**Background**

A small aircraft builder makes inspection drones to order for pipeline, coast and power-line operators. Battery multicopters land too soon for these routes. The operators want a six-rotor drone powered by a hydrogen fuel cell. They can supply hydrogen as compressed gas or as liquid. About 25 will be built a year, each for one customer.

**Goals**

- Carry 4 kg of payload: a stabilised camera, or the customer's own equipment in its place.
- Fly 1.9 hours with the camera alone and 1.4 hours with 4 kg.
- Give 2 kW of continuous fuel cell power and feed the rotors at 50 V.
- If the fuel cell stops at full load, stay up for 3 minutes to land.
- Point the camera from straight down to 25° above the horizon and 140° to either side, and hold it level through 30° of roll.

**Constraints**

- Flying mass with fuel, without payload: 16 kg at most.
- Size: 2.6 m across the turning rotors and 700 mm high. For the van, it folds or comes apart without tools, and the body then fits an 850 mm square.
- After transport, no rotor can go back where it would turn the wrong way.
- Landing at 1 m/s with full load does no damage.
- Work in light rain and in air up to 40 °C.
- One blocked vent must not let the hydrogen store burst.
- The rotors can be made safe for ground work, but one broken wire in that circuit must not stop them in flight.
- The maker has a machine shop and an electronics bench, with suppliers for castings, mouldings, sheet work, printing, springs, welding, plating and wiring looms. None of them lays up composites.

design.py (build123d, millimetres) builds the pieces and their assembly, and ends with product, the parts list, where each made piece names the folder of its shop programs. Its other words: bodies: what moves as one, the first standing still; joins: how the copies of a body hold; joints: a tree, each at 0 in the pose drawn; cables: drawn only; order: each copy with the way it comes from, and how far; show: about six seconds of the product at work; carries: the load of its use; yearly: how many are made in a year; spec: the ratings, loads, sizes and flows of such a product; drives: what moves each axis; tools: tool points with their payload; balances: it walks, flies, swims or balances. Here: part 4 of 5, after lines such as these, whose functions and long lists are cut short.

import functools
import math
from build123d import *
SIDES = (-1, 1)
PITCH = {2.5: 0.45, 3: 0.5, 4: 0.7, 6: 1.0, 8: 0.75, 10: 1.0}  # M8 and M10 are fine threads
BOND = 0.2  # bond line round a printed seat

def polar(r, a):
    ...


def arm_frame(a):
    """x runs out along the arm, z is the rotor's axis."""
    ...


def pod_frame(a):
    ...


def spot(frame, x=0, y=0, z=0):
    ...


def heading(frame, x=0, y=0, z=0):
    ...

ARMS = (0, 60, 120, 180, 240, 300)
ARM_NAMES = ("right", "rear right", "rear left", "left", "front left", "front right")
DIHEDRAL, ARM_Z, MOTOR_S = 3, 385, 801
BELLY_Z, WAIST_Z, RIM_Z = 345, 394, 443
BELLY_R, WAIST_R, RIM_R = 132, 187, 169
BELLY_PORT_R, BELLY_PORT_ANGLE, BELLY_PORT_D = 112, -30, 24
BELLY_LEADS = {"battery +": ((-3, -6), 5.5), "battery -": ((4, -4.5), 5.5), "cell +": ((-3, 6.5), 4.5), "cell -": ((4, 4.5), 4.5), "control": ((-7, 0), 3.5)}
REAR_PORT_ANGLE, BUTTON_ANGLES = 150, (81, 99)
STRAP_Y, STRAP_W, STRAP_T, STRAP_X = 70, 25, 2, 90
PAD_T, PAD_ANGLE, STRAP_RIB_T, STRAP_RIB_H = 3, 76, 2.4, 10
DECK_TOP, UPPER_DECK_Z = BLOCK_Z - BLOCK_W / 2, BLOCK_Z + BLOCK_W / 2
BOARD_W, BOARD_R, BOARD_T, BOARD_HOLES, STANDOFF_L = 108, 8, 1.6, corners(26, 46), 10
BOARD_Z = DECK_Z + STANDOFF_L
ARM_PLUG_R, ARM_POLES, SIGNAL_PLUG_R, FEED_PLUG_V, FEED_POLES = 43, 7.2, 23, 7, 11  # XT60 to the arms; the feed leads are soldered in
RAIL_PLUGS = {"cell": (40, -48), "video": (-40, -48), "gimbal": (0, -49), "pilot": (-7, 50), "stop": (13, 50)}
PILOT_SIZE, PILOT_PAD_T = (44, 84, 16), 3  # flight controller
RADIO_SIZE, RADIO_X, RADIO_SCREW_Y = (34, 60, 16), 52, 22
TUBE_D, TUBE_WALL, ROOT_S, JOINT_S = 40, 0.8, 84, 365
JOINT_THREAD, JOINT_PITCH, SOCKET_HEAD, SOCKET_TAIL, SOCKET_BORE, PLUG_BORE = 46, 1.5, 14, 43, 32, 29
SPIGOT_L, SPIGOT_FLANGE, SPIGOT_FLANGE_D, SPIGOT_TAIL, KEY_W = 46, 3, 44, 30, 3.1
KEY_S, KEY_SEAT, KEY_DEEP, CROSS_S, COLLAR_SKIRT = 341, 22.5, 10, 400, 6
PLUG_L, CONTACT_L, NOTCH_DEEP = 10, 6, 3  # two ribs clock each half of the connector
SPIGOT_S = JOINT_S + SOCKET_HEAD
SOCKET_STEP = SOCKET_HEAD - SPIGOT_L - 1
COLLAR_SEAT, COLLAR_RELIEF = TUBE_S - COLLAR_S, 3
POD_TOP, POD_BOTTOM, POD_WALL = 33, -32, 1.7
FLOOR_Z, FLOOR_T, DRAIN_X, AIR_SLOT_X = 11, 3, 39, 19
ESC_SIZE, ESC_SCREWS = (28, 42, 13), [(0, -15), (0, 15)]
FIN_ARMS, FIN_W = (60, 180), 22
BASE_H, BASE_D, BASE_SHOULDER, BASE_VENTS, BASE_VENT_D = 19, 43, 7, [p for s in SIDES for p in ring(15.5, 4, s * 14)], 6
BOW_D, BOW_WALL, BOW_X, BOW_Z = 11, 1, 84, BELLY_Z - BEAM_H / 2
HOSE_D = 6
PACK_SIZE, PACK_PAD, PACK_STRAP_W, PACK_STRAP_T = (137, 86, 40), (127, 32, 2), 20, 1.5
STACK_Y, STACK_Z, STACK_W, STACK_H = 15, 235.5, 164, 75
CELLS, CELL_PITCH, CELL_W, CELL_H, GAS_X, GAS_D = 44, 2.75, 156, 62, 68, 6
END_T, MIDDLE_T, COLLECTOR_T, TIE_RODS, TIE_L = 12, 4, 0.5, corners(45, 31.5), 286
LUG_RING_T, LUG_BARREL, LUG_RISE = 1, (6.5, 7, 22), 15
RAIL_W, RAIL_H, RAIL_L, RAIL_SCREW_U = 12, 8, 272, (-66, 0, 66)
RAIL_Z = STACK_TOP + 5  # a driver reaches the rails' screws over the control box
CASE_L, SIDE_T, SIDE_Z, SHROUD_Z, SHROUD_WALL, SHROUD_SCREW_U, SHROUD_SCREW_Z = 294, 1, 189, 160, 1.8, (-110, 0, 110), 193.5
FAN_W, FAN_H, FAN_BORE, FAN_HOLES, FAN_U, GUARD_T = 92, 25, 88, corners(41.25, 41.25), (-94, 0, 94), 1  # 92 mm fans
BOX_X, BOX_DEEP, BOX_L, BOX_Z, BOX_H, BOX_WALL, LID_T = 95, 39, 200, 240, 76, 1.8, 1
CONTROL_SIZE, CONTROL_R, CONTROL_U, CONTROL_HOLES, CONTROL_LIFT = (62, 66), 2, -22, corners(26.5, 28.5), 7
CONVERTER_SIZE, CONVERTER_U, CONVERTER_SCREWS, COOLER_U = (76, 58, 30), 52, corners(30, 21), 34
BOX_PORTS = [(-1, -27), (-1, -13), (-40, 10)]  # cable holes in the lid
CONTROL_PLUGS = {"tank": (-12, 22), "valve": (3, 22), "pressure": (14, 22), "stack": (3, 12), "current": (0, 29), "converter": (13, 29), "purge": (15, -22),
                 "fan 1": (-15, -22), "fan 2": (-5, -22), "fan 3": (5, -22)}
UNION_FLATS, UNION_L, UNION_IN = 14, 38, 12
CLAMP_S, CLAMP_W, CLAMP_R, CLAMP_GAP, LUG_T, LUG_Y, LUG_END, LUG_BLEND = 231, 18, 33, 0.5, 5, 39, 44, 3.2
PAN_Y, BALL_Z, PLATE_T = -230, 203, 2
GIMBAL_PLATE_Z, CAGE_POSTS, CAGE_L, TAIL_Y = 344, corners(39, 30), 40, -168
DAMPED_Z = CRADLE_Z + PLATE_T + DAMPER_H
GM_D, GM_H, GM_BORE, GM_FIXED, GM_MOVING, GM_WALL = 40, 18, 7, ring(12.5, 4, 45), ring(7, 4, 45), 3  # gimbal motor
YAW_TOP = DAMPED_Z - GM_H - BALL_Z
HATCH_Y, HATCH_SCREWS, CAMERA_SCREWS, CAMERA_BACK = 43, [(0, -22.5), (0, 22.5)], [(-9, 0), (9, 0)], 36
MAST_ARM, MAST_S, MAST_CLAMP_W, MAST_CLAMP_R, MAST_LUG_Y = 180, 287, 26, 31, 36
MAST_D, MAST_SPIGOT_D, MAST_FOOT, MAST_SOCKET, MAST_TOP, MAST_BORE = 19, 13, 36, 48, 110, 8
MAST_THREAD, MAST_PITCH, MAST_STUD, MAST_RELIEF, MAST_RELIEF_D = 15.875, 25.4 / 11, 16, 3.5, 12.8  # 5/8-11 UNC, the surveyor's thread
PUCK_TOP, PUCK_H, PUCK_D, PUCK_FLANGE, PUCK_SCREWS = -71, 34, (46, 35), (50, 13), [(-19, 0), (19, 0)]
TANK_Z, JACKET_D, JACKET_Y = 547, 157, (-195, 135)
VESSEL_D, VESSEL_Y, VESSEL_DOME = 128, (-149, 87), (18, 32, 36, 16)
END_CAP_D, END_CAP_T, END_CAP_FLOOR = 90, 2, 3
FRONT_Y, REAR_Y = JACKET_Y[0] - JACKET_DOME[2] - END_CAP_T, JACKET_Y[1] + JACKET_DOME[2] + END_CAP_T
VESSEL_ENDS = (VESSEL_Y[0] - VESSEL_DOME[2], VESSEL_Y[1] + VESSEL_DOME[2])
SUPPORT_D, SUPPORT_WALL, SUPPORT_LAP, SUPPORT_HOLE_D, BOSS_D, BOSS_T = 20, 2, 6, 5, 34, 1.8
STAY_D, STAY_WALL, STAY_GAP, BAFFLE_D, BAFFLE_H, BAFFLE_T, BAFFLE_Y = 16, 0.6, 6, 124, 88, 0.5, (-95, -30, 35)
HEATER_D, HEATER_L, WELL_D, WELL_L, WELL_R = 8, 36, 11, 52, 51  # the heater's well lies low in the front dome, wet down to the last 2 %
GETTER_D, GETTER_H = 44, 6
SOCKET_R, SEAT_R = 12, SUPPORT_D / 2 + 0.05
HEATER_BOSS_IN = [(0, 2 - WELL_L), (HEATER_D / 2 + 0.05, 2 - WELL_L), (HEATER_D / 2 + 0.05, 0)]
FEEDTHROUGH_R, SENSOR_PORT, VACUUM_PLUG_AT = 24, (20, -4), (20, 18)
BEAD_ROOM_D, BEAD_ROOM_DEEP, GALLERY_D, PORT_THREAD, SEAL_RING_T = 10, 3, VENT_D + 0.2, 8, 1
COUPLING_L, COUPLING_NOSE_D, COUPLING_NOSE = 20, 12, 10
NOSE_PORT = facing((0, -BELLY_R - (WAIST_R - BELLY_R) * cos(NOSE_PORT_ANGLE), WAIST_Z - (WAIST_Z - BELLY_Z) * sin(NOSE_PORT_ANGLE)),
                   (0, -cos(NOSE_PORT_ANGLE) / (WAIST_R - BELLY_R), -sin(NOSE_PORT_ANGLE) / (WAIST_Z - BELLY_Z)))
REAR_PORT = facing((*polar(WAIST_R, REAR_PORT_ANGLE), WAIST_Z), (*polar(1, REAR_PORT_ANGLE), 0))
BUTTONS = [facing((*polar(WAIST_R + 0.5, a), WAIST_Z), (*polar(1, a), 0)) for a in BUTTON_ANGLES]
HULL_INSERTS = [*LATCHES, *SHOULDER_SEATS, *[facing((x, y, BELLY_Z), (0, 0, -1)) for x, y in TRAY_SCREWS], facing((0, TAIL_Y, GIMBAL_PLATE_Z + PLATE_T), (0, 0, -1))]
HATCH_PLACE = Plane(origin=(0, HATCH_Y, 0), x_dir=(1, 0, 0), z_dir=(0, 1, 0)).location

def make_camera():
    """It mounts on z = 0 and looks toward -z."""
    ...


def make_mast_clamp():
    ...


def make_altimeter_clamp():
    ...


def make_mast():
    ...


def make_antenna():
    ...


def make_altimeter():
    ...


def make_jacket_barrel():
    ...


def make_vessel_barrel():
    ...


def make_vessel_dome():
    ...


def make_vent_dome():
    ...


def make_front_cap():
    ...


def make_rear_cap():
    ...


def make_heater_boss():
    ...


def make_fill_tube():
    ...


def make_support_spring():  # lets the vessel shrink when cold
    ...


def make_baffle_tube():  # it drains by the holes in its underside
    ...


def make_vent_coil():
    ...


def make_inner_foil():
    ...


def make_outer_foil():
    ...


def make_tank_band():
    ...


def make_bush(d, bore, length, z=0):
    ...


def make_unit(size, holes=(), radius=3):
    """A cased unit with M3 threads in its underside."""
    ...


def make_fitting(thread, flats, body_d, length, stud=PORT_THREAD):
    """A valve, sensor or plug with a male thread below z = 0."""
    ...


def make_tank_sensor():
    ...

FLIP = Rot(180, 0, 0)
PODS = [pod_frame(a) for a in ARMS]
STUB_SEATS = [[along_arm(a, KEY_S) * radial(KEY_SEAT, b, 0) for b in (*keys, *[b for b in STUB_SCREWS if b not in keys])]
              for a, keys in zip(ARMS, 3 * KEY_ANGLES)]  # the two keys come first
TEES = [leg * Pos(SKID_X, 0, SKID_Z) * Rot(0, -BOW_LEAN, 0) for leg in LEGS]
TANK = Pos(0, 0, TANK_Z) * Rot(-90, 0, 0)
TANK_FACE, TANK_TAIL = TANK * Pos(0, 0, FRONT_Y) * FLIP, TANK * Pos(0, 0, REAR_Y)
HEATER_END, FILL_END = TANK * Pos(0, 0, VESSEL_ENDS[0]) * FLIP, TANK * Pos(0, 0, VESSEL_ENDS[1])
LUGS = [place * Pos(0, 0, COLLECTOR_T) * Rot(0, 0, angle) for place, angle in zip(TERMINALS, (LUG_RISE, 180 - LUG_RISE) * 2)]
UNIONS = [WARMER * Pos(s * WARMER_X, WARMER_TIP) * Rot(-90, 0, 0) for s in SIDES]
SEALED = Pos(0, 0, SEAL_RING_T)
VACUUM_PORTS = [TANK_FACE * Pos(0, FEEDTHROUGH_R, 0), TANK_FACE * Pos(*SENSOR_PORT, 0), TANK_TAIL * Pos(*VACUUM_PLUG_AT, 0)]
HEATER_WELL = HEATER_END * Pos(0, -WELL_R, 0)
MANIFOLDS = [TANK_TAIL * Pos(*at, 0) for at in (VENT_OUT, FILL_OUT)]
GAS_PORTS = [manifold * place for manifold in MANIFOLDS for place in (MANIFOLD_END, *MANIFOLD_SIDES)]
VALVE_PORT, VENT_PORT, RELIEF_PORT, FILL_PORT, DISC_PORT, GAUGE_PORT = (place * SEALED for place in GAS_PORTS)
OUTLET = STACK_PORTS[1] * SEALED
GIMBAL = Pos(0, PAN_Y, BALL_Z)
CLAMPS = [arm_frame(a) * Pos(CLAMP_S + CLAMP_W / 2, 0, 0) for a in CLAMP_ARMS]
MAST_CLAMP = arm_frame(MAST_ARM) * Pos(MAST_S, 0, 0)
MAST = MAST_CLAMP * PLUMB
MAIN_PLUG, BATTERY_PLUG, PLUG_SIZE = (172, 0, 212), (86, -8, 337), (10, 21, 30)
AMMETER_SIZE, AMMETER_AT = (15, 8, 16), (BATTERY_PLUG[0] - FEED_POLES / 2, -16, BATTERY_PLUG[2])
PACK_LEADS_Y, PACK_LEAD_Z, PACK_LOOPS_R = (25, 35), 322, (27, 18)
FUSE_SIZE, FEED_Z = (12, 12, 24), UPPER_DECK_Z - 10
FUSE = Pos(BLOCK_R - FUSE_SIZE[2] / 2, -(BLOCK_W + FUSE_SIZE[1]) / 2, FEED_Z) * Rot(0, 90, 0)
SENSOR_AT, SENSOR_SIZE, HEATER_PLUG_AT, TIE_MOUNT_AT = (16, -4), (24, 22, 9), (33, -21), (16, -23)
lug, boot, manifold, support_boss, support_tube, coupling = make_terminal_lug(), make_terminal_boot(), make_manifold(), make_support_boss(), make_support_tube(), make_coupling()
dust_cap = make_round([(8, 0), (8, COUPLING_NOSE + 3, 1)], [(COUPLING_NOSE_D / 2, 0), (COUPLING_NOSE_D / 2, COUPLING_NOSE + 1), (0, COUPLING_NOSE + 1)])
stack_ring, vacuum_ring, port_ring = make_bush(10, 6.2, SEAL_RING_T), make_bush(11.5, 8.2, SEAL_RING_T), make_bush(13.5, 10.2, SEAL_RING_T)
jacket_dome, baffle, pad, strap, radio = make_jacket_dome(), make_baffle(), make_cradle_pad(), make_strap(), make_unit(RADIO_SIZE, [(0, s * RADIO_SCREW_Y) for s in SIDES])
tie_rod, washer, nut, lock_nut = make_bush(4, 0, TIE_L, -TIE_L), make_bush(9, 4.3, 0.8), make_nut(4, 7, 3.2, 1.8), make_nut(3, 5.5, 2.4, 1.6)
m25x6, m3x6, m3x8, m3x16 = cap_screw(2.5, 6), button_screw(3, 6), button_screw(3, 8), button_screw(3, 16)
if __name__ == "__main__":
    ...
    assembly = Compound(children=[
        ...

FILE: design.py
        GIMBAL * HATCH_PLACE * Pos(0, 0, CAMERA_BACK - HATCH_Y) * make_camera(),  # Camera-1
        *[GIMBAL * HATCH_PLACE * Pos(x, y, CAMERA_BACK - HATCH_Y + GM_WALL) * m25x6 for x, y in CAMERA_SCREWS],  # Camera screw
        MAST_CLAMP * make_mast_clamp(),  # Mast clamp-1
        MAST_CLAMP * make_altimeter_clamp(),  # Altimeter clamp-1
        *[MAST_CLAMP * Pos(0, s * MAST_LUG_Y, CLAMP_GAP + LUG_T) * m3x16 for s in SIDES],  # Clamp screw
        *[MAST_CLAMP * Pos(0, s * MAST_LUG_Y, -CLAMP_GAP - LUG_T) * FLIP * lock_nut for s in SIDES],  # Clamp nut
        MAST * make_mast(),  # Mast-1
        MAST * Pos(0, 0, MAST_TOP) * make_antenna(),  # Satellite antenna-1
        MAST * Pos(0, 0, PUCK_TOP) * make_altimeter(),  # Altimeter-1
        *[MAST * Pos(x, y, PUCK_TOP + 4) * m3x8 for x, y in PUCK_SCREWS],  # Altimeter screw
        TANK * Pos(0, 0, JACKET_Y[0]) * make_jacket_barrel(),  # Jacket barrel-1

        *[place * Pos(0, 0, -END_CAP_T) * FLIP * jacket_dome for place in (TANK_FACE, TANK_TAIL)],  # Jacket dome
        TANK_FACE * make_front_cap(),  # Front cap-1
        TANK_TAIL * make_rear_cap(),  # Rear cap-1
        TANK * Pos(0, 0, VESSEL_Y[0]) * make_vessel_barrel(),  # Vessel barrel-1
        HEATER_END * FLIP * make_vessel_dome(),  # Vessel dome-1
        FILL_END * FLIP * make_vent_dome(),  # Vent dome-1
        *[place * support_boss for place in (HEATER_END, FILL_END)],  # Support boss
        HEATER_WELL * make_heater_boss(),  # Heater boss-1
        HEATER_WELL * Pos(0, 0, HEATER_BOSS_IN[0][1]) * make_bush(HEATER_D, 0, HEATER_L),  # Heater-1
        HEATER_END * Pos(0, 0, BOSS_T) * make_bush(GETTER_D, 2 * SOCKET_R + BOND, GETTER_H),  # Getter-1
        TANK * Pos(0, 0, VESSEL_ENDS[0] + STAY_GAP) * make_baffle_tube(),  # Baffle tube-1
        *[TANK * Pos(0, 0, y) * baffle for y in BAFFLE_Y],  # Baffle
        TANK * Pos(0, 0, FRONT_Y + END_CAP_FLOOR) * make_support_spring(),  # Support spring-1
        *[place * Pos(0, 0, BOSS_T) * support_tube for place in (HEATER_END, FILL_END)],  # Support tube
        TANK * make_fill_tube(),  # Fill tube-1
        TANK * make_vent_coil(),  # Vent coil-1
        TANK * make_inner_foil(),  # Inner foil-1
        TANK * make_outer_foil(),  # Outer foil-1
        *[place * vacuum_ring for place in VACUUM_PORTS],  # Vacuum ring
        VACUUM_PORTS[0] * SEALED * make_fitting(8, 12, 9, 8, 4.5),  # Feedthrough-1
        VACUUM_PORTS[1] * SEALED * make_tank_sensor(),  # Tank sensor-1
        TANK_FACE * Pos(*HEATER_PLUG_AT, 0) * make_unit((15, 10, 6), radius=1.5),  # Heater plug-1
        TANK_FACE * Pos(*TIE_MOUNT_AT, 0) * make_unit((14, 12, 4), radius=1.5),  # Tie mount-1
        VACUUM_PORTS[2] * SEALED * make_fitting(8, 12, 9, 8, 4.5),  # Vacuum plug-1
        *[place * manifold for place in MANIFOLDS],  # Manifold
        *[place * port_ring for place in GAS_PORTS],  # Port ring
        VALVE_PORT * make_fitting(10, 14, 20, 42),  # Shut-off valve-1
        RELIEF_PORT * make_fitting(10, 14, 13, 30),  # Relief valve-1
        GAUGE_PORT * make_fitting(10, 13, 12, 22),  # Pressure sensor-1
        DISC_PORT * make_fitting(10, 13, 12, 12),  # Burst disc-1
        *[place * coupling for place in (FILL_PORT, VENT_PORT)],  # Coupling
        *[place * Pos(0, 0, COUPLING_L) * dust_cap for place in (FILL_PORT, VENT_PORT)],  # Dust cap
        TANK * Pos(0, 0, JACKET_Y[0]) * make_tank_band(),  # Tank band-1
        *[TANK * Pos(0, 0, s * STRAP_Y) * Rot(0, 0, 90 - PAD_ANGLE / 2) * pad for s in SIDES],  # Cradle pad
        *[Pos(0, s * STRAP_Y, 0) * strap for s in SIDES],  # Strap
    ])


# ================================================================ The product


def made(name, material, finish):
    return {name: {"folder": name.lower().replace(" ", "_"), "material": material, "finish": finish}}


def unit(name, finish, material, grams, threads=()):
    return {"bought": name, "finish": finish, "material": material, "grams": grams, **({"threads": list(threads)} if threads else {})}


def thread(male, d, pitch, z0, z1, at=(0, 0)):
    return {"male": male, "d": d, "pitch": pitch, "from": [*at, z0], "to": [*at, z1]}


def m3_holes(points, depth=6):
    return [thread(False, 3, 0.5, 0, depth, p) for p in points]


def stud(d, length):
    return [thread(True, d, PITCH[d], 0, -length)]


def some(name, count, group=0):
    """The copies of a piece in one group of that many."""
    return [f"{name}-{group * count + k + 1}" for k in range(count)]


def put(copies, way=None, travel=30):
    step = {"put": [copies] if isinstance(copies, str) else list(copies)}
    return {**step, "from": list(way), "travel": travel} if way else step


def group(name, *steps):
    return {"group": name, "steps": list(steps)}


ABOVE, BELOW, FRONT, REAR, LEFT, RIGHT = (0, 0, 1), (0, 0, -1), (0, -1, 0), (0, 1, 0), (-1, 0, 0), (1, 0, 0)
NYLON, ALU, STRONG_ALU, SHEET, TITANIUM = "PA12", "aluminium 6061-T6", "aluminium 7075-T6", "aluminium 5052-H32", "titanium grade 2"
G10 = "phenolic laminate"
RED, BLACK, WHITE, BRIGHT, DYED = "#e01a1f paint", "black paint", "white paint", "aluminium", "#202124 anodised"
GIMBAL_MOTOR = "brushless gimbal motor 3506, 12 V, 0.1 N m, hollow shaft, with magnetic encoder"
FAN, CONNECTOR = "axial fan with brushless motor, 92 x 92 x 25, 12 V 10 W", "round connector, 2 x 40 A, signal pair and coaxial, gilded contacts"
MOTOR = "frameless brushless motor 8110, 36 slots, 42 poles, 100 rpm/V, 50 V 20 A"

PIECES = {
    **made("Hull", NYLON, RED), **made("Saddle", NYLON, "#2b2e36 paint"), **made("Stub", NYLON, RED), **made("Pod", NYLON, RED),
    **made("Lower deck", ALU, BLACK), **made("Upper deck", ALU, BLACK), **made("Root block", ALU, BRIGHT), **made("Root tube", ALU, BRIGHT),
    **made("Arm socket", ALU, DYED), **made("Arm spigot CCW", ALU, DYED), **made("Arm spigot CW", ALU, DYED), **made("Collar", ALU, DYED),
    **made("Arm tube", ALU, RED), **made("Pod cover", ALU, BLACK), **made("Motor plate", ALU, BRIGHT), **made("Motor base", ALU, BRIGHT),
    **made("Motor bell", STRONG_ALU, DYED), **made("Motor shaft", "stainless steel 303", "stainless steel"), **made("Shaft spacer", "stainless steel 303", "stainless steel"),
    **made("Propeller cap", ALU, DYED), **made("Leg beam", ALU, BLACK), **made("Bow", "alloy steel 42CrMo4", BLACK), **made("Skid tee", NYLON, BLACK),
    **made("Skid", STRONG_ALU, BLACK), **made("Foot", "foam", "#303030 rubber"), **made("Foot ring", NYLON, "#e0c010 paint"),
    **made("Battery tray", SHEET, BLACK), **made("Battery pad", "foam", "black rubber"),
    **made("Hanger", ALU, DYED), **made("Hanger rail", ALU, DYED), **made("Left side plate", ALU, BLACK), **made("Right side plate", ALU, BLACK),
    **made("End plate", G10, "black plastic"), **made("Middle plate", G10, "black plastic"), **made("Air seal", "foam", "black rubber"), **made("Collector", "copper", "gold"),
    **made("Tie sleeve", "PTFE", "white plastic"), **made("Shroud", NYLON, BLACK), **made("Fan guard", ALU, BLACK), **made("Control box", NYLON, BLACK), **made("Control lid", ALU, BLACK),
    **made("Warming tube", TITANIUM, "titanium"), **made("Tube clip", NYLON, BLACK), **made("Control board", "FR4", "green plastic"), **made("Power board", "FR4", "green plastic"),
    **made("Stub clamp", ALU, BRIGHT), **made("Gimbal post", ALU, BRIGHT), **made("Gimbal plate", ALU, BLACK), **made("Cradle plate", ALU, BLACK), **made("Damped plate", ALU, BLACK),
    **made("Yaw arm", NYLON, "#2b2d31 paint"), **made("Yoke", NYLON, "#2b2d31 paint"), **made("Gimbal cap", NYLON, "#2b2d31 paint"), **made("Ball", NYLON, "#2b2d31 paint"),
    **made("Ball hatch", NYLON, "#2b2d31 paint"), **made("Idler axle", ALU, BRIGHT), **made("Lens ring", ALU, DYED),
    **made("Mast clamp", NYLON, WHITE), **made("Altimeter clamp", NYLON, WHITE), **made("Mast", ALU, WHITE),
    **made("Jacket barrel", TITANIUM, "chrome"), **made("Jacket dome", TITANIUM, "chrome"), **made("Front cap", TITANIUM, "chrome"), **made("Rear cap", TITANIUM, "chrome"),
    **made("Vessel barrel", TITANIUM, "titanium"), **made("Vessel dome", TITANIUM, "titanium"), **made("Vent dome", TITANIUM, "titanium"),
    **made("Heater boss", TITANIUM, "titanium"), **made("Support boss", TITANIUM, "titanium"), **made("Baffle tube", TITANIUM, "titanium"), **made("Baffle", TITANIUM, "titanium"),
    **made("Vent coil", TITANIUM, "titanium"), **made("Support tube", G10, "#b9c48a plastic"), **made("Fill tube", TITANIUM, "titanium"),
    **made("Support spring", "stainless steel 304", "stainless steel"), **made("Manifold", TITANIUM, "titanium"),
    **made("Tank band", "rubber EPDM", "black rubber"), **made("Cradle pad", "rubber EPDM", "black rubber"),
    # machine screws without a lock nut go in with medium threadlocker
    **{name: {"bought": size, "finish": "stainless steel"} for size, names in {
        "ISO7380 M3x4": ["Cross screw"], "ISO2338 4x8": ["Dowel"], "ISO4762 M3x25": ["Tee screw"], "ISO7380 M3x16": ["Propeller screw", "Box screw", "Clamp screw", "Pan stop screw"],
        "ISO7380 M3x6": ["Board screw", "Radio screw", "Controller screw", "Tray screw", "Converter screw", "Stub screw"], "ISO2338 3x6": ["Arm pin"], "ISO2338 3x14": ["Tilt stop pin"],
        "ISO7380 M3x8": ["Saddle screw", "Key screw", "End screw", "Rail screw", "Plate screw", "Cage screw", "Driver screw", "Altimeter screw"],
        "ISO7380 M4x8": ["Deck screw"], "ISO7380 M4x12": ["Motor screw", "Middle terminal screw"], "ISO7380 M4x20": ["End terminal screw"],
        "ISO4762 M4x30": ["Beam screw"], "ISO4762 M4x90": ["Leg screw"], "ISO7089 M3": ["Saddle washer"], "TAPPING 2.9x13": ["Clip screw"],
        "ISO4762 M2.5x6": ["Stator screw", "Rotor screw", "Camera screw"], "TAPPING 2.2x6.5": ["Control screw", "Cap screw", "Axle screw", "Hatch screw"],
        "TAPPING 2.9x9.5": ["Cover screw", "Shroud screw", "Lid screw"], "TAPPING 3.9x38": ["Fan screw"], "ISO10511 M3": ["Tee nut", "Clamp nut"],
        f"ROD M4x{TIE_L}": ["Tie rod"], "ISO7089 M4": ["Tie washer"], "ISO10511 M4": ["Tie nut", "Terminal nut"], "CLINCH M4": ["Deck nut"], "CLINCH M3": ["Clinch nut"],
        "STANDOFF M3x10": ["Standoff"], "DIN6799 9": ["Shaft clip"], "BEARING 6801": ["Rotor bearing inner ring", "Rotor bearing outer ring"],
        "BEARING 6800": ["Idler bearing inner ring", "Idler bearing outer ring"]}.items() for name in names},
    "Bow screw": {"bought": "ISO4762 M4x25", "finish": "blackened steel"}, "Bow nut": {"bought": "ISO10511 M4", "finish": "blackened steel"},
    "Insert": {"bought": "INSERT M3x4"}, "Joint seal": {"bought": "ORING 44x1.5"}, "Gas seal": {"bought": "ORING 7x1.5"},
    "Port ring": unit("sealing ring DIN 7603 A 10 x 13.5", "copper", "copper", 0.5), "Vacuum ring": unit("sealing ring DIN 7603 A 8 x 11.5", "copper", "copper", 0.4),
    "Stack port ring": unit("sealing ring DIN 7603 A 6 x 10", "white plastic", "PA6", 0.1),
    "Union": unit("compression union for 6 mm tube", "stainless steel", "stainless steel", 30),
    "Relief tee": unit("compression tee for 6 mm tube with relief valve 5 bar", "stainless steel", "stainless steel", 48),
    "Terminal lug": unit("insulated ring lug M4 for 10 AWG", "#e0b020 plastic", "copper", 2), "Terminal boot": unit("terminal boot 18 x 28", "black rubber", "rubber", 1.5),
    "Current sensor": unit("Hall current sensor, ring type, 150 A both ways, 5 V", "black plastic", "PBT-GF30", 6),
    "Wave washer": unit("wave spring washer 12.2 x 15.8, 1.6 free, 40 N at 0.8", "blackened steel", "steel", 0.2),
    "Hose tie": unit("double-loop cable tie 3.6 mm", "black plastic", "PA6", 0.5), "Battery strap": unit("rubber-lined hook-and-loop strap 20 mm", "black fabric", "fabric", 8),
    "Battery plug": unit("anti-spark plug pair XT90-S", "black plastic", "PA6", 16), "Feed fuse": unit("in-line fuse 60 A 58 V in its holder", "black plastic", "PA6", 10),
    "Button": unit("latching push-button switch, normally open, 7 mm bush, 60 V 1 A", "black plastic", "PA6", 2, [thread(True, 7, 0.75, 3, -4)]),
    "Button nut": unit("panel nut M7x0.75", "chrome", "brass", 0.7, [thread(False, 7, 0.75, 0, 1.8)]),
    "Grommet": unit("cable grommet for a 9 mm hole", "black rubber", "rubber", 0.4),
    "Lid grommet": unit("cord grip grommet for a 9 mm hole in sheet", "black rubber", "rubber", 0.3),
    "Cable bush": unit("press-in cable bush for a 9 mm hole", "black plastic", "PA6", 0.2),
    "Belly grommet": unit("split cord grip grommet for five leads and a 24 mm hole", "black rubber", "rubber", 2.5),
    "Stator": unit(MOTOR + ", wound stator", "copper", "copper", 135),
    "Magnet ring": unit(MOTOR + ", magnet ring", "blackened steel", "steel", 55),
    "Propeller CCW": unit("carbon propeller 29 x 9.5, counter-clockwise", "#3c3f45 plastic", "carbon fibre", 92),
    "Propeller CW": unit("carbon propeller 29 x 9.5, clockwise", "#3c3f45 plastic", "carbon fibre", 92),
    "Speed controller": unit("potted brushless speed controller, 50 V 40 A, opto-isolated input", "black plastic", "aluminium", 42, m3_holes(ESC_SCREWS)),
    "Arm jack": unit(CONNECTOR + ", socket", "#e0b020 plastic", "PA6", 9), "Arm plug": unit(CONNECTOR + ", plug", "#e0b020 plastic", "PA6", 10),
    "Blade antenna": unit("self-adhesive blade antenna 2.4 GHz", "black plastic", "ABS", 12),
    "Stop pad": unit("self-adhesive rubber bumper 18 x 8 x 1.5", "black rubber", "rubber", 0.3),
    "Skid plug": unit("ribbed plug for a 12 x 1 tube", "black rubber", "rubber", 1),
    "Damping pad": unit("self-adhesive damping foam 3 mm", "black rubber", "foam", 2),
    "Flight controller": unit("flight controller with six-axis inertial sensor and barometer, 5 V 2 W", "#e8741e plastic", "aluminium", 60),
    "Control radio": unit("control and telemetry radio, 5 V 2 W", "black plastic", "aluminium", 40, m3_holes([(0, s * RADIO_SCREW_Y) for s in SIDES])),
    "Video radio": unit("video transmitter, 12 V 6 W", "dark grey paint", "aluminium", 55, m3_holes([(0, s * RADIO_SCREW_Y) for s in SIDES])),
    "Battery": unit("lithium polymer battery 12S 44.4 V 3.5 Ah 35C, with protection board, fuse and thermistor", "black plastic", "ABS", 1010),
    "Cell block": unit("air-cooled PEM fuel cell block, 44 cells with metal plates, gaskets and thermistor, 28 V 1 kW", "#35373a paint", "stainless steel", 720),
    "Fan frame": unit(FAN, "black plastic", "PBT-GF30", 80), "Fan rotor": unit(FAN, "black plastic", "PBT-GF30", 40),
    "Converter": unit("fan-cooled step-up converter with two ideal diodes, 26 to 44 V in, 50 V 40 A out, 98 %, with enable input, and PMBus for its current limit and readings",
                      BRIGHT, "aluminium", 310, m3_holes(CONVERTER_SCREWS)),
    "Regulator": unit("hydrogen pressure regulator, 2 to 10 bar in, 0.5 bar out, with outlet relief at 0.8 bar, push-in outlet", BRIGHT, "aluminium", 45, [thread(False, 10, 1, 0, -7)]),
    "Regulator fitting": unit("push-in fitting M10x1 with coated thread, for 6 mm hose", "chrome", "brass", 10, stud(10, 8)),
    "Inlet elbow": unit("swivel push-in elbow M6 for 6 mm hose", "black plastic", "PBT-GF30", 6, stud(6, 7)),
    "Purge valve": unit("solenoid purge valve, normally closed, 12 V 2 W", "black plastic", "stainless steel", 28, stud(6, 7)),
    "Main plug": unit("plug pair XT90", "#f0b428 plastic", "PA6", 15),
    "Cage post": unit("hexagon spacer M3 x 40, female", DYED, "aluminium", 2.5, m3_holes([(0, 0)], CAGE_L)),
    "Damper": unit("gimbal damping ball", "black rubber", "silicone", 2),
    "Gimbal driver": unit("three-axis gimbal controller, 12 V 1.5 A an axis", "black plastic", "aluminium", 30),
    "Gimbal motor stator": unit(GIMBAL_MOTOR, DYED, "aluminium", 42, [thread(False, 2.5, 0.45, 0, 4.5, p) for p in GM_FIXED]),
    "Gimbal motor rotor": unit(GIMBAL_MOTOR, DYED, "aluminium", 30, [thread(False, 2.5, 0.45, GM_H, GM_H - 4.5, p) for p in GM_MOVING]),
    "Camera": unit("8-megapixel zoom camera module with inertial sensor, 12 V 2 W", "black plastic", "aluminium", 95, [thread(False, 2.5, 0.45, 0, -5, p) for p in CAMERA_SCREWS]),
    "Window": unit("coated glass window 24 x 2", "#15171b glass", "glass", 2.3),
    "Satellite antenna": unit("satellite survey antenna with receiver and three-axis compass, 5 V", "white plastic", "ASA", 130, [thread(False, MAST_THREAD, MAST_PITCH, 0, MAST_STUD + 2)]),
    "Altimeter": unit("radar altimeter, 5 V 1 W", "black plastic", "ABS", 45, m3_holes(PUCK_SCREWS, -6)),
    "Heater": unit("cartridge heater 8 x 36, 12 V 20 W, with thermistor, thermostat and thermal fuse", "stainless steel", "stainless steel", 10),
    "Inner foil": unit("aluminium foil tape on glass tissue, 10 layers", BRIGHT, "aluminium", 25),
    "Outer foil": unit("aluminium foil tape on glass tissue, 30 layers", BRIGHT, "aluminium", 110),
    "Feedthrough": unit("vacuum feedthrough M8x0.75, 4 pins", "gold", "stainless steel", 8, stud(8, 4.5)),
    "Tank sensor": unit("vacuum and temperature transmitter, port M8x0.75, 5 V", "#8d9490 paint", "aluminium", 12, stud(8, 4.5)),
    "Heater plug": unit("plug pair XT30", "#f0a020 plastic", "PA6", 2), "Tie mount": unit("self-adhesive cable tie mount", "black plastic", "PA6", 1),
    "Vacuum plug": unit("pump-out and blow-out plug M8x0.75", "stainless steel", "stainless steel", 8, stud(8, 4.5)),
    "Getter": unit("getter cartridge, palladium oxide and charcoal, 44 x 6", "stainless steel", "stainless steel", 12),
    "Coupling": unit("self-closing cryogenic hydrogen coupling, PCTFE seat, 10 bar", "stainless steel", "stainless steel", 32,
                     [*stud(10, PORT_THREAD), thread(True, COUPLING_NOSE_D, 1, COUPLING_L + COUPLING_NOSE, COUPLING_L)]),
    "Dust cap": unit("vented dust cap M12x1", "white plastic", "PTFE", 3, [thread(False, COUPLING_NOSE_D, 1, 0, COUPLING_NOSE + 1)]),
    "Shut-off valve": unit("cryogenic hydrogen solenoid valve with check valve, normally closed, 12 V 3 W", "black paint", "stainless steel", 65, stud(10, PORT_THREAD)),
    "Relief valve": unit("cryogenic relief valve 3.5 bar", "brass", "brass", 28, stud(10, PORT_THREAD)),
    "Pressure sensor": unit("pressure sensor 0 to 6 bar, 5 V", "stainless steel", "stainless steel", 20, stud(10, PORT_THREAD)),
    "Burst disc": unit("burst disc 6 bar", "stainless steel", "stainless steel", 13, stud(10, PORT_THREAD)),
    "Strap": unit("rubber-lined cinch strap 25 mm with buckle", "black fabric", "fabric", 28),
}
PIECES["Arm socket"]["threads"] = [thread(True, JOINT_THREAD, JOINT_PITCH, SOCKET_HEAD, 0)]
PIECES["Collar"]["threads"] = [thread(False, JOINT_THREAD, JOINT_PITCH, COLLAR_SKIRT, COLLAR_SEAT - COLLAR_RELIEF)]

ROTORS = [f"{name} rotor" for name in ARM_NAMES]
FAN_NAMES = [f"fan {k + 1}" for k in range(len(FAN_U))]


def propeller(k):
    return f"Propeller {'CW' if k % 2 else 'CCW'}-{k // 2 + 1}"


def arm_spigot(k):
    return f"Arm spigot {'CW' if k % 2 else 'CCW'}-{k // 2 + 1}"


def rotor_body(k):
    return [*[f"{piece}-{k + 1}" for piece in ("Motor bell", "Magnet ring", "Motor shaft", "Wave washer", "Shaft clip", "Propeller cap")], propeller(k),
            *some("Shaft spacer", 2, k), *some("Rotor bearing inner ring", 2, k), *some("Propeller screw", 4, k)]


def arm_joins(k):
    bonded = [("Root tube", "Root block"), ("Root tube", "Stub"), ("Arm socket", "Root tube"), ("Arm jack", "Arm socket"),
              ("Arm tube", "Pod"), ("Stator", "Motor base"), ("Magnet ring", "Motor bell")]
    return [*[[f"{a}-{k + 1}", f"{b}-{k + 1}", "glue"] for a, b in bonded], [f"Arm plug-{k + 1}", arm_spigot(k), "glue"], [arm_spigot(k), f"Arm tube-{k + 1}", "glue"],
            [f"Stub-{k + 1}", "Hull-1", "glue"], [f"Motor shaft-{k + 1}", f"Motor bell-{k + 1}", "press"],
            *[[copy, f"Motor base-{k + 1}", "press"] for copy in some("Rotor bearing outer ring", 2, k)],
            [f"Arm pin-{k + 1}", f"Root block-{k + 1}", "glue"], [f"Arm pin-{k + 7}", f"Pod-{k + 1}", "glue"]]


def ways(k):
    """Out along arm k, back, across it both ways, up its rotor's axis and down."""
    return [heading(PODS[k], *v) for v in ((1, 0, 0), (-1, 0, 0), (0, -1, 0), (0, 1, 0), (0, 0, 1), (0, 0, -1))]


def stub_steps(k):
    n, (out, back, *_, up, _) = k + 1, ways(k)
    return [group(f"stub {n}", put(f"Arm socket-{n}"), put(f"Arm jack-{n}", back, 20), put(f"Root tube-{n}", back, 50), put(f"Stub-{n}", back, 290),
                  *[put(copy, heading(place, z=1), 15) for copy, place in zip((*some("Key screw", 2, k), *some("Stub screw", 4, k)), STUB_SEATS[k])]),
            put(f"@stub {n}", out, 130), put(f"Arm pin-{n}", up, 15)]


def arm_steps(k):
    n, (out, back, *across, up, down) = k + 1, ways(k)
    bearings, spacers = zip(some("Rotor bearing outer ring", 2, k), some("Rotor bearing inner ring", 2, k), (down, up)), some("Shaft spacer", 2, k)
    fins = [put(f"Blade antenna-{FIN_ARMS.index(ARMS[k]) + 1}", down, 10)] if ARMS[k] in FIN_ARMS else []
    return [group(f"bell {n}", put(f"Motor bell-{n}"), put(f"Motor shaft-{n}", up, 45), put(f"Magnet ring-{n}", down, 20), put(f"Wave washer-{n}", down, 35), put(spacers[1], down, 35)),
            group(f"motor {n}", put(f"Motor base-{n}"), *[put([outer, inner], way, 10) for outer, inner, way in bearings], put(f"Stator-{n}", up, 25),
                  put(f"@bell {n}", up, 35), put(spacers[0], down, 12), put(f"Shaft clip-{n}", back, 20)),
            group(f"cover {n}", put(f"Pod cover-{n}"), put(f"Speed controller-{n}", up, 10), put(some("Controller screw", 2, k), down, 12)),
            group(f"collar {n}", put(f"Collar-{n}"), put(f"Joint seal-{n}", back, 20)),
            group(f"arm {n}", put(arm_spigot(k)), put(f"Arm plug-{n}", back, 20), put(f"Arm tube-{n}", out, 40), put(f"@collar {n}", out, 400),
                  *[put(copy, way, 10) for copy, way in zip(some("Cross screw", 2, k), across)], put(f"Pod-{n}", out, 50), put(f"Arm pin-{n + 6}", down, 10), put(f"@motor {n}", up, 40),
                  put(f"Motor plate-{n}", down, 50), put(some("Motor screw", 4, k), down, 60), put(f"@cover {n}", down, 25), put(some("Cover screw", 3, k), down, 15), *fins),
            put(f"@arm {n}", out, 60)]


def propeller_steps(k):
    up = ways(k)[4]
    return [put(propeller(k), up, 20), put(f"Propeller cap-{k + 1}", up, 10), put(some("Propeller screw", 4, k), up, 25)]


def skid_steps(k):
    down = heading(TEES[2 * k], z=-1)
    ends = [(FRONT, 0, (1, 0)), (REAR, 1, (2, 3))]
    steps = [step for way, j, (inner, outer) in ends for step in (
        put(some("Skid tee", 2, k)[j], way, 260), put(some("Foot ring", 4, k)[inner], way, 220), put(some("Foot", 2, k)[j], way, 220),
        put(some("Foot ring", 4, k)[outer], way, 130), put(some("Skid plug", 2, k)[j], way, 15))]
    return [group(f"skid {k + 1}", put(f"Skid-{k + 1}"), *steps), put(f"@skid {k + 1}", down, 40), put(some("Tee screw", 2, k), FRONT, 30), put(some("Tee nut", 2, k), REAR, 12)]


def both_sides(name, count):
    return [put(some(name, count, 0), LEFT, 14), put(some(name, count, 1), RIGHT, 14)]


def clamp_steps(k):
    up, down = heading(CLAMPS[k], z=1), heading(CLAMPS[k], z=-1)
    lower, upper = some("Stub clamp", 2, k)
    return [put(lower, down, 40), put(upper, up, 40), put(f"Gimbal post-{k + 1}", down, 15), put(some("Clamp screw", 2, k), up, 25), put(f"Clamp nut-{k + 1}", down, 12)]


FRAME_STEPS = [
    put("Hull-1"), *[put(f"Insert-{k + 1}", heading(place, z=1), 10) for k, place in enumerate(HULL_INSERTS)],
    *[put(f"Grommet-{k + 1}", heading(place, z=1), 10) for k, place in enumerate((NOSE_PORT, REAR_PORT))], put("Belly grommet-1", BELOW, 10),
    *[{"put": [f"Button-{k + 1}"], "path": [heading(place, z=-70), [0, 0, 80]]} for k, place in enumerate(BUTTONS)],
    *[put(f"Button nut-{k + 1}", heading(place, z=1), 15) for k, place in enumerate(BUTTONS)],
    group("frame", put("Lower deck-1"), put(some("Standoff", 4), BELOW, 15), put(some("Deck nut", 4), ABOVE, 8), put(some("Root block", 6), ABOVE, 10), put(some("Dowel", 6, 0), BELOW, 10),
          put(some("Dowel", 6, 1), ABOVE, 10), put(some("Deck screw", 12), BELOW, 12), put("Feed fuse-1", ABOVE, 50)),
    put("@frame", ABOVE, 110), put(some("Leg beam", 2), BELOW, 20), put(some("Beam screw", 2), ABOVE, 110),
    put(some("Bow", 2, 0), LEFT, 50), put(some("Bow", 2, 1), RIGHT, 50), put(some("Bow screw", 8), FRONT, 28), put(some("Bow nut", 8), REAR, 12),
    *skid_steps(0), *skid_steps(1), *[step for k in range(6) for step in stub_steps(k)],
    put("Power board-1", ABOVE, 90), put(some("Board screw", 4), ABOVE, 90),
    group("avionics", put("Upper deck-1"), put("Damping pad-1", ABOVE, 10), put("Flight controller-1", ABOVE, 10), put(["Control radio-1", "Video radio-1"], ABOVE, 10),
          put(some("Radio screw", 4), BELOW, 12)),
    put("@avionics", ABOVE, 60), put(some("Deck screw", 12, 1), ABOVE, 60),
    put("Current sensor-1", BELOW, 20), group("tray", put("Battery tray-1"), put(some("Battery pad", 4), ABOVE, 50), put(some("Stop pad", 2), LEFT, 10)), put("@tray", BELOW, 60), put(some("Tray screw", 4), BELOW, 60)]
BATTERY_STEPS = [{"put": ["Battery-1"], "path": [[-178, 0, 0], [0, 0, -220]]}, {"put": ["Battery strap-1"], "in_place": "threaded"}, put("Battery plug-1", RIGHT, 30)]
CELL_STEPS = [
    put(some("Hanger", 4), BELOW, 15), put(some("Hanger rail", 2), BELOW, 15), put(some("Leg screw", 4), BELOW, 100),
    group("left side", put("Left side plate-1"), put("Air seal-1", RIGHT, 8)),
    group("right side", put("Right side plate-1"), put(some("Clinch nut", 4), LEFT, 8), put("Air seal-2", LEFT, 8)),
    group("fans", put("Shroud-1"), {"put": ["Warming tube-1"], "path": [[0, -27, 0], [0, 0, 100]]}, put(some("Tube clip", 2), ABOVE, 20), put(some("Clip screw", 6), ABOVE, 20),
          put(["Union-1", "Relief tee-1"], REAR, 15), *[put([f"Fan frame-{k}", f"Fan rotor-{k}"], BELOW, 15) for k in (1, 2, 3)], put("Fan guard-1", BELOW, 10),
          put(some("Fan screw", 12), BELOW, 40)),
    group("stack", put("End plate-2"), put(some("Tie rod", 4), FRONT, 30), put(some("Tie sleeve", 4), FRONT, 280),
          *[put(copies, FRONT, 280) for copies in (some("Gas seal", 2, 0), "Collector-1", "Cell block-1", "Collector-2", some("Gas seal", 2, 1), "Middle plate-1",
                                                  some("Gas seal", 2, 2), "Collector-3", "Cell block-2", "Collector-4", some("Gas seal", 2, 3), "End plate-1")],
          *[put(some(name, 4, k), way, 12) for name in ("Tie washer", "Tie nut") for k, way in enumerate((FRONT, REAR))],
          put(some("Terminal lug", 4), ABOVE, 15), put(["End terminal screw-1", "Middle terminal screw-2"], FRONT, 25), put(["End terminal screw-2", "Middle terminal screw-1"], REAR, 25),
          put(["Terminal nut-1", "Terminal nut-3"], REAR, 12), put(["Terminal nut-2", "Terminal nut-4"], FRONT, 12), put(some("Terminal boot", 4), ABOVE, 20),
          put("@fans", BELOW, 90), put("@left side", LEFT, 15), put("@right side", RIGHT, 15), *both_sides("End screw", 4), *both_sides("Shroud screw", 3),
          *both_sides("Stack port ring", 1), put("Inlet elbow-1", LEFT, 15), put("Purge valve-1", RIGHT, 15)),
    put("@stack", BELOW, 40), *both_sides("Rail screw", 3),
    group("box", put("Control box-1"), put("Converter-1", RIGHT, 45), put(some("Converter screw", 4), LEFT, 20)), put("@box", RIGHT, 20), put(some("Box screw", 4), RIGHT, 60),
    put("Control board-1", RIGHT, 40), put(some("Control screw", 4), RIGHT, 45), put("Regulator-1", RIGHT, 35), put("Regulator fitting-1", FRONT, 15),
    put("Control lid-1", RIGHT, 15), put(some("Lid grommet", 3), RIGHT, 10), put(some("Lid screw", 4), RIGHT, 15), put("Main plug-1", RIGHT, 20),
    {"put": ["Hose tie-1"], "in_place": "tied"}]
GIMBAL_PAIRS = [[f"Gimbal motor stator-{k}", f"Gimbal motor rotor-{k}"] for k in (1, 2, 3)]
GIMBAL_STEPS = [
    *clamp_steps(0), *clamp_steps(1),
    group("camera", put("Ball hatch-1"), put("Camera-1", FRONT, 10), put(some("Camera screw", 2), REAR, 25)),
    group("ball", put("Ball-1"), put(GIMBAL_PAIRS[2], RIGHT, 25), put(some("Rotor screw", 4, 2), LEFT, 75),
          put("Lens ring-1", FRONT, 12), put("Window-1", FRONT, 10), put("@camera", REAR, 100), put(some("Hatch screw", 2), REAR, 18)),
    group("idler", put("Idler axle-1"), put(["Idler bearing outer ring-1", "Idler bearing inner ring-1"], RIGHT, 10)),
    group("yoke", put("Yoke-1"), put(GIMBAL_PAIRS[1], REAR, 10), put(some("Rotor screw", 4, 1), FRONT, 100), put("@ball", FRONT, 100), put(some("Stator screw", 4, 2), RIGHT, 20),
          put("@idler", LEFT, 25), put(some("Axle screw", 4), LEFT, 15), put("Tilt stop pin-1", LEFT, 18), put("Gimbal cap-2", LEFT, 10), put("Gimbal cap-3", RIGHT, 10),
          put(some("Cap screw", 2, 1), LEFT, 12), put(some("Cap screw", 2, 2), RIGHT, 12)),
    group("yaw arm", put("Yaw arm-1"), put(GIMBAL_PAIRS[0], ABOVE, 10), put(some("Rotor screw", 4, 0), BELOW, 45), put("@yoke", FRONT, 110), put(some("Stator screw", 4, 1), REAR, 15),
          put("Gimbal cap-1", REAR, 10), put(some("Cap screw", 2, 0), REAR, 12)),
    group("damped plate", put("Damped plate-1"), put(some("Clinch nut", 2, 2), BELOW, 8), put("Cable bush-1", ABOVE, 8)),
    group("gimbal", put("Cradle plate-1"), put(some("Cage post", 4), ABOVE, 10), put(some("Cage screw", 4, 1), BELOW, 12), put(some("Damper", 4), ABOVE, 10), put("@damped plate", ABOVE, 35),
          put("@yaw arm", BELOW, 30), put(some("Stator screw", 4, 0), ABOVE, 35), put("Gimbal driver-1", ABOVE, 35), put(["Driver screw-1", "Pan stop screw-1"], ABOVE, 35)),
    put("Gimbal plate-1", BELOW, 30), put(some("Plate screw", 3), BELOW, 30), put("@gimbal", BELOW, 40), put(some("Cage screw", 4, 0), ABOVE, 110)]
MAST_UP, MAST_DOWN = heading(MAST_CLAMP, z=1), heading(MAST_CLAMP, z=-1)
MAST_STEPS = [
    group("altimeter", put("Altimeter clamp-1"), put("Altimeter-1", BELOW, 10), put(some("Altimeter screw", 2), ABOVE, 80)), put("@altimeter", MAST_DOWN, 40),
    put("Mast clamp-1", MAST_UP, 40), put(some("Clamp screw", 2, 2), MAST_UP, 25), put(some("Clamp nut", 2, 1), MAST_DOWN, 12),
    put("Mast-1", ABOVE, 20), put("Satellite antenna-1", ABOVE, 25)]
TANK_STEPS = [
    group("baffles", put("Baffle tube-1"), *[put(f"Baffle-{k}", REAR, 230) for k in (1, 2, 3)]),
    group("vessel end", put("Vent dome-1"), put("Support boss-2", REAR, 25)),
    group("vessel", put("Vessel dome-1"), put("Support boss-1", FRONT, 25), put("Heater boss-1", FRONT, 55), put("@baffles", REAR, 50), put("Vessel barrel-1", REAR, 280),
          put("@vessel end", REAR, 25), put("Fill tube-1", REAR, 150), put("Vent coil-1", REAR, 260), {"put": ["Inner foil-1"], "in_place": "wound"}, put("Heater-1", FRONT, 55),
          put("Getter-1", FRONT, 15), put("Support tube-1", FRONT, 15), put("Support tube-2", REAR, 15), {"put": ["Outer foil-1"], "in_place": "wound"}),
    group("jacket front", put("Jacket dome-1"), put("Front cap-1", FRONT, 35), put("Support spring-1", REAR, 50)),
    group("jacket rear", put("Jacket dome-2"), put("Rear cap-1", REAR, 20)),
    group("tank", put("@vessel"), put("Jacket barrel-1", FRONT, 400), put("@jacket front", FRONT, 50), put("@jacket rear", REAR, 60),
          put("Manifold-1", REAR, 15), put("Manifold-2", REAR, 15),
          put(some("Vacuum ring", 2), FRONT, 10), put("Tank sensor-1", FRONT, 10), put("Feedthrough-1", FRONT, 10), put(["Heater plug-1", "Tie mount-1"], FRONT, 10),
          put("Vacuum ring-3", REAR, 10), put("Vacuum plug-1", REAR, 10),
          *[put([f"Port ring-{k}", f"Port ring-{k + 3}"], way, 12) for k, way in enumerate((REAR, LEFT, RIGHT), 1)],
          put(["Coupling-2", "Burst disc-1"], LEFT, 12), put(["Relief valve-1", "Pressure sensor-1"], RIGHT, 12), put(["Shut-off valve-1", "Coupling-1"], REAR, 12),
          put("Dust cap-1", REAR, 15), put("Dust cap-2", LEFT, 15), put("Tank band-1", FRONT, 70)),
    group("saddle", put("Saddle-1"), put(some("Cradle pad", 2), ABOVE, 20), put("@tank", ABOVE, 70), {"put": some("Strap", 2), "in_place": "threaded"}),
    put("@saddle", ABOVE, 30), put(some("Saddle screw", 2, 0), FRONT, 20), put(some("Saddle washer", 4), ABOVE, 20), put(some("Saddle screw", 6)[2:], ABOVE, 20)]


def cable(d, finish, *stops, on=Location()):
    """Each stop is x, y, z, then the way it runs there if that is fixed, then its body if that is not the frame."""
    points, through = [Vector(*stop[:3]) for stop in stops], []
    for k, (x, y, z, way, body) in enumerate((*stop, *(None, "frame")[len(stop) - 3:]) for stop in stops):
        near = points[max(k - 1, 0):k + 2]
        way = Vector(way) if way else sum(((b - a).normalized() for a, b in zip(near, near[1:])), Vector())
        through.append([body, spot(on, x, y, z), heading(on, *way.normalized())])
    return {"d": d, "finish": finish, "through": through}


PLUS, MINUS, LOOM, AMBER, YELLOW, GREY = "#c8201c rubber", "black rubber", "#1c1c1c rubber", "#b8641c rubber", "#e0a828 rubber", "#9a9a9a rubber"
BOARD_TOP, JACK_S, PLUG_S = BOARD_Z + BOARD_T, JOINT_S + SOCKET_STEP - PLUG_L, SPIGOT_S - SPIGOT_L + PLUG_L
OUTWARD = heading(arm_frame(0), x=1)
CONTROL_X = BOX_X + CONTROL_LIFT + BOARD_T


def pair(*stops):
    """Both cores of a thin lead, side by side."""
    return [cable(1.2, LOOM, *stops, on=Pos(0, 0.65 * s, 0)) for s in SIDES]


def in_arm(s, y, z, way=OUTWARD):
    return (*spot(arm_frame(0), s, y, z), way)

def arm_cables(a):
    """Board to jack, plug to speed controller, and three phases up to the stator."""
    turn, pod, pole, esc_x, esc_z = Rot(0, 0, a), pod_frame(a), ARM_POLES / 2, -ESC_SIZE[0] / 2, POD_BOTTOM + 8
    cores = [(3.4, PLUS, 1, 3.5), (3.4, MINUS, -1, 3.5), (2, GREY, 0, -7)]
    return [*[cable(d, finish, (ARM_PLUG_R, s * pole, BOARD_TOP, ABOVE), (ARM_PLUG_R, s * pole, 398, ABOVE), (ARM_PLUG_R + 13, s * 4, 411, RIGHT),
                    in_arm(100, s * 6, z), in_arm(JACK_S, s * 6, z), on=turn) for d, finish, s, z in cores[:2]],
            cable(2, GREY, (SIGNAL_PLUG_R, 0, BOARD_TOP, ABOVE), (SIGNAL_PLUG_R + 20, 0, 406, RIGHT), in_arm(100, 0, -7), in_arm(JACK_S, 0, -7), on=turn),
            *[cable(d, finish, (PLUG_S - MOTOR_S, s * 6, z, RIGHT), (-70, s * 6, -8, RIGHT), (esc_x, s * 7, esc_z, RIGHT), on=pod) for d, finish, s, z in cores],
            *[cable(2, finish, (12, y, POD_BOTTOM + ESC_SIZE[2], ABOVE), (34, y, 4, ABOVE), (34, y, FLOOR_Z + BASE_SHOULDER - 3, ABOVE), on=pod)
              for finish, y in ((PLUS, -5.5), (YELLOW, 0), (MINUS, 5.5))]]


def antenna_cables(a, side):
    """From a blade antenna through its pod's drain and its arm to a radio."""
    edge, window = side * (RADIO_X + RADIO_SIZE[0] / 2), spot(Rot(0, 0, a), 77, -45, UPPER_DECK_Z)
    root = [(*spot(arm_frame(a), s, 0, 11), heading(arm_frame(a), x=-1)) for s in (JACK_S, 86)]
    return [cable(2.5, LOOM, (18.5, 0, POD_BOTTOM - 24, (2, 0, -1)), (33, 0, POD_BOTTOM - 28, RIGHT), (DRAIN_X + 3, 0, POD_BOTTOM - 17, ABOVE), (DRAIN_X, 0, POD_BOTTOM, ABOVE),
                  (30, -16, -10), (-20, -10, -3), (-70, 0, 8, LEFT), (PLUG_S - MOTOR_S, 0, 11, LEFT), on=pod_frame(a)),
            cable(2.5, LOOM, *root, spot(Rot(0, 0, a), 70, -22, 401), (*window, ABOVE), (edge + side * 16, 30, 425, FRONT), (edge, 16, 424, (-side, 0, 0)))]


def from_board(pole, lane):
    """From its hole in the power board, where it is soldered in, toward the belly port, level and clear of the upper deck."""
    turn = Rot(0, 0, BELLY_PORT_ANGLE)
    return [*[(*spot(turn, *pole, z), ABOVE) for z in (BOARD_TOP, BOARD_TOP + 3)], *[(*spot(turn, u, lane, FEED_Z), heading(turn, x=1)) for u in (pole[0] + 25, BELLY_PORT_R - 40)]]


def pack_loop(x, y, r):
    """From the plug through three quarters of a turn down to the battery, with slack to pull the plug."""
    z = BATTERY_PLUG[2]
    turn = [spot(Pos(x + r, y + r, z + (PACK_LEAD_Z - z) * a / 270), *polar(r, 180 - a)) for a in range(0, 271, 30)]
    return [(x, BATTERY_PLUG[1] + PLUG_SIZE[2], z, REAR), *turn, (PACK_SIZE[0] / 2, y, PACK_LEAD_Z, LEFT)]


def through_belly(name, finish, before, *beyond):
    (x, y), d = BELLY_LEADS[name]
    return cable(d, finish, *before, *[(*spot(Rot(0, 0, BELLY_PORT_ANGLE), BELLY_PORT_R + x, y, z), BELOW) for z in (BELLY_Z + 10, BELLY_Z - 2)], *beyond)


def into_box(name, slot_u, w):
    """The last stops of a lead: through a slot of the control box to its plug on the control board."""
    u, v = CONTROL_PLUGS[name]
    up = math.copysign(1, v)
    return [(BOX_X + w, slot_u, BOX_Z + up * BOX_H / 2, (0, 0, -up)), (CONTROL_X, CONTROL_U + u, BOX_Z + v, LEFT)]


def down_the_tail(name, lane):
    """Behind the hull and under the leg beam to the control box."""
    return [(22 + lane, 200, 400), (85 + lane, 140, 318), (BOX_X + 24 + lane, 30, 306), *into_box(name, CONTROL_U + CONTROL_PLUGS[name][0] / 2, 26)]


def through_gimbal(x, y):
    """From the gimbal driver down the pan motor's shaft and along the yaw arm."""
    return [(x, y, DAMPED_Z + PLATE_T + 5 - BALL_Z, BELOW), (x, y, YAW_TOP - 4, BELOW, "yaw arm"), (x, 20, 78, REAR, "yaw arm"), (x, 70, 60, None, "yaw arm")]


def through_yoke(x, z):
    """On through the roll motor's shaft and round the yoke's groove."""
    return [(x, 84, 26, BELOW, "yaw arm"), (x, 86.3, 7, BELOW, "yaw arm"), (x, 80.5, z, FRONT, "yaw arm"), (0, 61.5, z, FRONT, "yoke"),
            (5.5, 56.3, z, RIGHT, "yoke"), (28, 50, z, None, "yoke"), (44.5, 34, z, None, "yoke")]


def to_pilot(lane, *outside):
    """From the left stub through the rear port to the flight controller."""
    x, y = polar(WAIST_R, REAR_PORT_ANGLE)
    inward = (*polar(-1, REAR_PORT_ANGLE), 0)
    return cable(2, LOOM, *outside, (x - 30, y + 8, WAIST_Z + 3 * lane), (x, y, WAIST_Z + lane, inward), (-98, 58, 402 + lane), (-72, 50 + 2 * lane, 421),
                 (-30, 62 + 2 * lane, 426), (-12 + 3 * lane, PILOT_SIZE[1] / 2, 426, FRONT))


LUG_ENDS = [(*spot(place, LUG_BARREL[2], 0, LUG_BARREL[0] / 2), heading(place, x=1)) for place in LUGS]
STACK_LEAD_WAYS = [[(72, 126), (100, 96)], [(30, 34), (72, 50), (102, 61)], [(70, 18), (98, 46)], [(30, -92), (72, -70), (98, -25), (112, 34)]]
LID_X, CONVERTER_TOP, MAIN_TOP = BOX_X + BOX_DEEP + LID_T, BOX_Z + CONVERTER_SIZE[1] / 2, MAIN_PLUG[2] + PLUG_SIZE[2]
BATTERY_POLES, CELL_POLES = ([(s * FEED_POLES / 2, v) for s in SIDES] for v in (-FEED_PLUG_V, FEED_PLUG_V))
NOSE, NOSE_WAY, MAST_SIDE = spot(NOSE_PORT), heading(NOSE_PORT, z=1), heading(MAST, y=-1)
WARMER_ENDS = [spot(place, z=UNION_L - UNION_IN) for place in UNIONS]
WHIP_TOP, WHIP_L = GIMBAL_PLATE_Z + PLATE_T + 1, 31
PURGE_END, HOSE_Y = spot(OUTLET, z=32), (BOW_D + HOSE_D) / 2 + 1

# Rails
#   stacks  2 x 28 V 36 A: collectors, 10 AWG, blocking diodes and step-up converter in the control box
#   50 V    converter 40 A, 10 AWG, through main plug and feed fuse, and 12S battery 120 A, 8 AWG, through its own fuse and plug, to the power board;
#           pulling both plugs switches the craft off. The control board reads the battery's current sensor and sets the converter's current limit,
#           so that the battery charges with 3.5 A (1 C) at most, up to 50 V; without its enable signal the converter is off
#   12 V    two step-down converters of 5 A on the power board: one for the control board, one for gimbal and video radio
#   5 V     step-down converter of 2 A on the power board: flight controller, and from it control radio, satellite antenna and altimeter
# Loads
#   six rotor motors, 20 A at most: speed controller in each pod, 12 AWG pair and signal lead through the arm's connector; no brake, no encoder
#   stop button, for work with the rotors at rest: pressed, it grounds the gates of the six transistors in the arms' returns (the controllers' signal inputs are isolated),
#           and tells flight controller and control board, which shuts valve, heater and converter. An open contact or a broken lead stops nothing in flight;
#           the craft arms only after it has seen the stop pressed and let out. A resistor across each transistor precharges its speed controller
#   arming button: input of the flight controller, which then lets the handset arm; turning rotors are stopped by the handset's kill switch, with the same shut-down
#   heading: compass in the satellite antenna, on its lead to the flight controller
#   three gimbal motors with their encoders, and the camera: gimbal driver, fine looms through the hollow shafts
#   three fans, heater, shut-off and purge valve: transistors on the control board, which shuts valve and heater when its link falls silent
#   pressure sensor, tank sensor, stack thermistor, battery current sensor: inputs of the control board
#   fuel gauge: the converter reports each stack's voltage and current, from which the control board counts down the weighed fill and times the purge;
#           the heater's thermistor gives the reserve warning as its well comes out of the liquid
#   battery gauge: the control board counts the charge through the battery's current sensor and reports it to the flight controller,
#           which is set to land the craft when 131 Wh are left
CABLES = [
    *[lead for a in ARMS for lead in arm_cables(a)],
    *[lead for a, side in zip(FIN_ARMS, (1, -1)) for lead in antenna_cables(a, side)],
    # the right speed controller's set-up lead, parked in a loop under its pod
    cable(2, LOOM, (ESC_SIZE[0] / 2, 8, POD_BOTTOM + 10, RIGHT), (DRAIN_X, 0, POD_BOTTOM, BELOW), (30, -6, POD_BOTTOM - 10), (AIR_SLOT_X, -9, POD_BOTTOM - 1, ABOVE),
          (ESC_SIZE[0] / 2, -9, POD_BOTTOM + 8, LEFT), on=PODS[0]),
    # battery and fuel cell
    *[lead for name, finish, pole, lane, s, y, r in zip(("battery +", "battery -"), (PLUS, MINUS), BATTERY_POLES, (-11, -4), SIDES, PACK_LEADS_Y, PACK_LOOPS_R)
      for x in [BATTERY_PLUG[0] + s * FEED_POLES / 2] for lead in (
        through_belly(name, finish, from_board(pole, lane), (x + 4 - 2 * s, -55, 329 - s), (x, -44, 326 - s), (x, AMMETER_AT[1] - 5, AMMETER_AT[2], REAR), (x, *BATTERY_PLUG[1:], REAR)),
        cable(5.5, finish, *pack_loop(x, y, r)))],
    cable(4.5, PLUS, *from_board(CELL_POLES[0], 11), (*spot(FUSE), RIGHT)),
    through_belly("cell +", PLUS, [(*spot(FUSE, z=FUSE_SIZE[2]), RIGHT), (120, -35, 400), (123, -42, 389)], (128, -36, 322), (152, -12, 280), (MAIN_PLUG[0], 5.5, MAIN_TOP, BELOW)),
    through_belly("cell -", MINUS, from_board(CELL_POLES[1], 4), (134, -44, 322), (158, -24, 280), (MAIN_PLUG[0], -5.5, MAIN_TOP, BELOW)),
    # loops inside the control box let its lid swing aside
    *[cable(4.5, finish, (LID_X - 22, CONVERTER_U - CONVERTER_SIZE[0] / 2, BOX_Z - v - 8, FRONT), (LID_X - 21, v - 2, BOX_Z - 2, BELOW), (LID_X, u, BOX_Z + v, RIGHT), (157, y, 196, RIGHT), (MAIN_PLUG[0], y, MAIN_PLUG[2], ABOVE))
      for finish, (u, v), y in zip((PLUS, MINUS), BOX_PORTS, (5.5, -5.5))],
    # the stacks' leads cross the right rail below the battery tray
    *[cable(4.5, finish, end, *[(*at, RAIL_Z + RAIL_H + 4.5) for at in way], (x, u, BOX_Z + BOX_H / 2, BELOW), (x, u, CONVERTER_TOP, BELOW))
      for finish, end, way, (x, u) in zip((PLUS, MINUS, PLUS, MINUS), LUG_ENDS, STACK_LEAD_WAYS, ((117, 68), (122, 63), (116, 58), (122, 56)))],
    # control board
    through_belly("control", LOOM, [(*RAIL_PLUGS["cell"], BOARD_TOP, ABOVE), (62, -48, 396, RIGHT)], (125, -60, 324), (168, -56, 316), (182, -46, 282, BELOW),
                  (LID_X, BOX_PORTS[2][0], BOX_Z + BOX_PORTS[2][1], LEFT), (LID_X - 13, -43, BOX_Z - 18, FRONT), (CONTROL_X, BOX_PORTS[2][0], BOX_Z + BOX_PORTS[2][1], LEFT)),
    *[core for name, u, slot in zip(FAN_NAMES, FAN_U, (-27, -23, -19)) for core in pair(
        (FAN_W / 2, STACK_Y + u, SHROUD_Z - 6, RIGHT), (84, (STACK_Y + u + slot) / 2, 183), (104, slot, 194, RIGHT), *into_box(name, slot, 22))],
    *pair((PURGE_END[0] - 12, PURGE_END[1], STACK_Z - 8, BELOW), (106, 105, 198), (112, 10, 196), *into_box("purge", -14, 24)),
    cable(2, LOOM, (*AMMETER_AT[:2], AMMETER_AT[2] - AMMETER_SIZE[2] / 2, BELOW), (100, -24, 304), *into_box("current", -25, 20)),
    cable(2, GREY, (BOX_X + 24, CONVERTER_U - CONVERTER_SIZE[0] / 2, BOX_Z + 25, FRONT), (CONTROL_X, CONTROL_U + CONTROL_PLUGS["converter"][0], BOX_Z + CONTROL_PLUGS["converter"][1], LEFT)),
    *pair((40, -20, STACK_Z + CELL_H / 2, ABOVE), (76, -20, 290, RIGHT), (112, -20, 291), *into_box("stack", -20, 31)),
    cable(2.5, LOOM, (*spot(VALVE_PORT, 0, 10, 24), BELOW), (24, 226, 480), *down_the_tail("valve", 0)),
    cable(2.5, LOOM, (*spot(GAUGE_PORT, z=22), RIGHT), (26, 204, 518, BELOW), (18, 204, 470), *down_the_tail("pressure", -4)),
    cable(3, LOOM, (*spot(TANK_FACE, TIE_MOUNT_AT[0], TIE_MOUNT_AT[1] - 6, 2), BELOW), (30, -238, 498), (48, -196, 478), (62, -80, 485), (62, 80, 485), (52, 178, 468), *down_the_tail("tank", 4)),
    # in the vacuum: heater and thermistor leads round the support tube to the well
    *[cable(1, finish, (x, FRONT_Y + 3.5, TANK_Z + FEEDTHROUGH_R, REAR), (x - 20, -208, TANK_Z, BELOW), (x, VESSEL_ENDS[0] - 6, TANK_Z - WELL_R, REAR),
            (x, VESSEL_ENDS[0] - HEATER_BOSS_IN[0][1] - HEATER_L, TANK_Z - WELL_R, REAR)) for finish, x in zip((AMBER, AMBER, PLUS, "white rubber"), (-1.5, -0.5, 0.5, 1.5))],
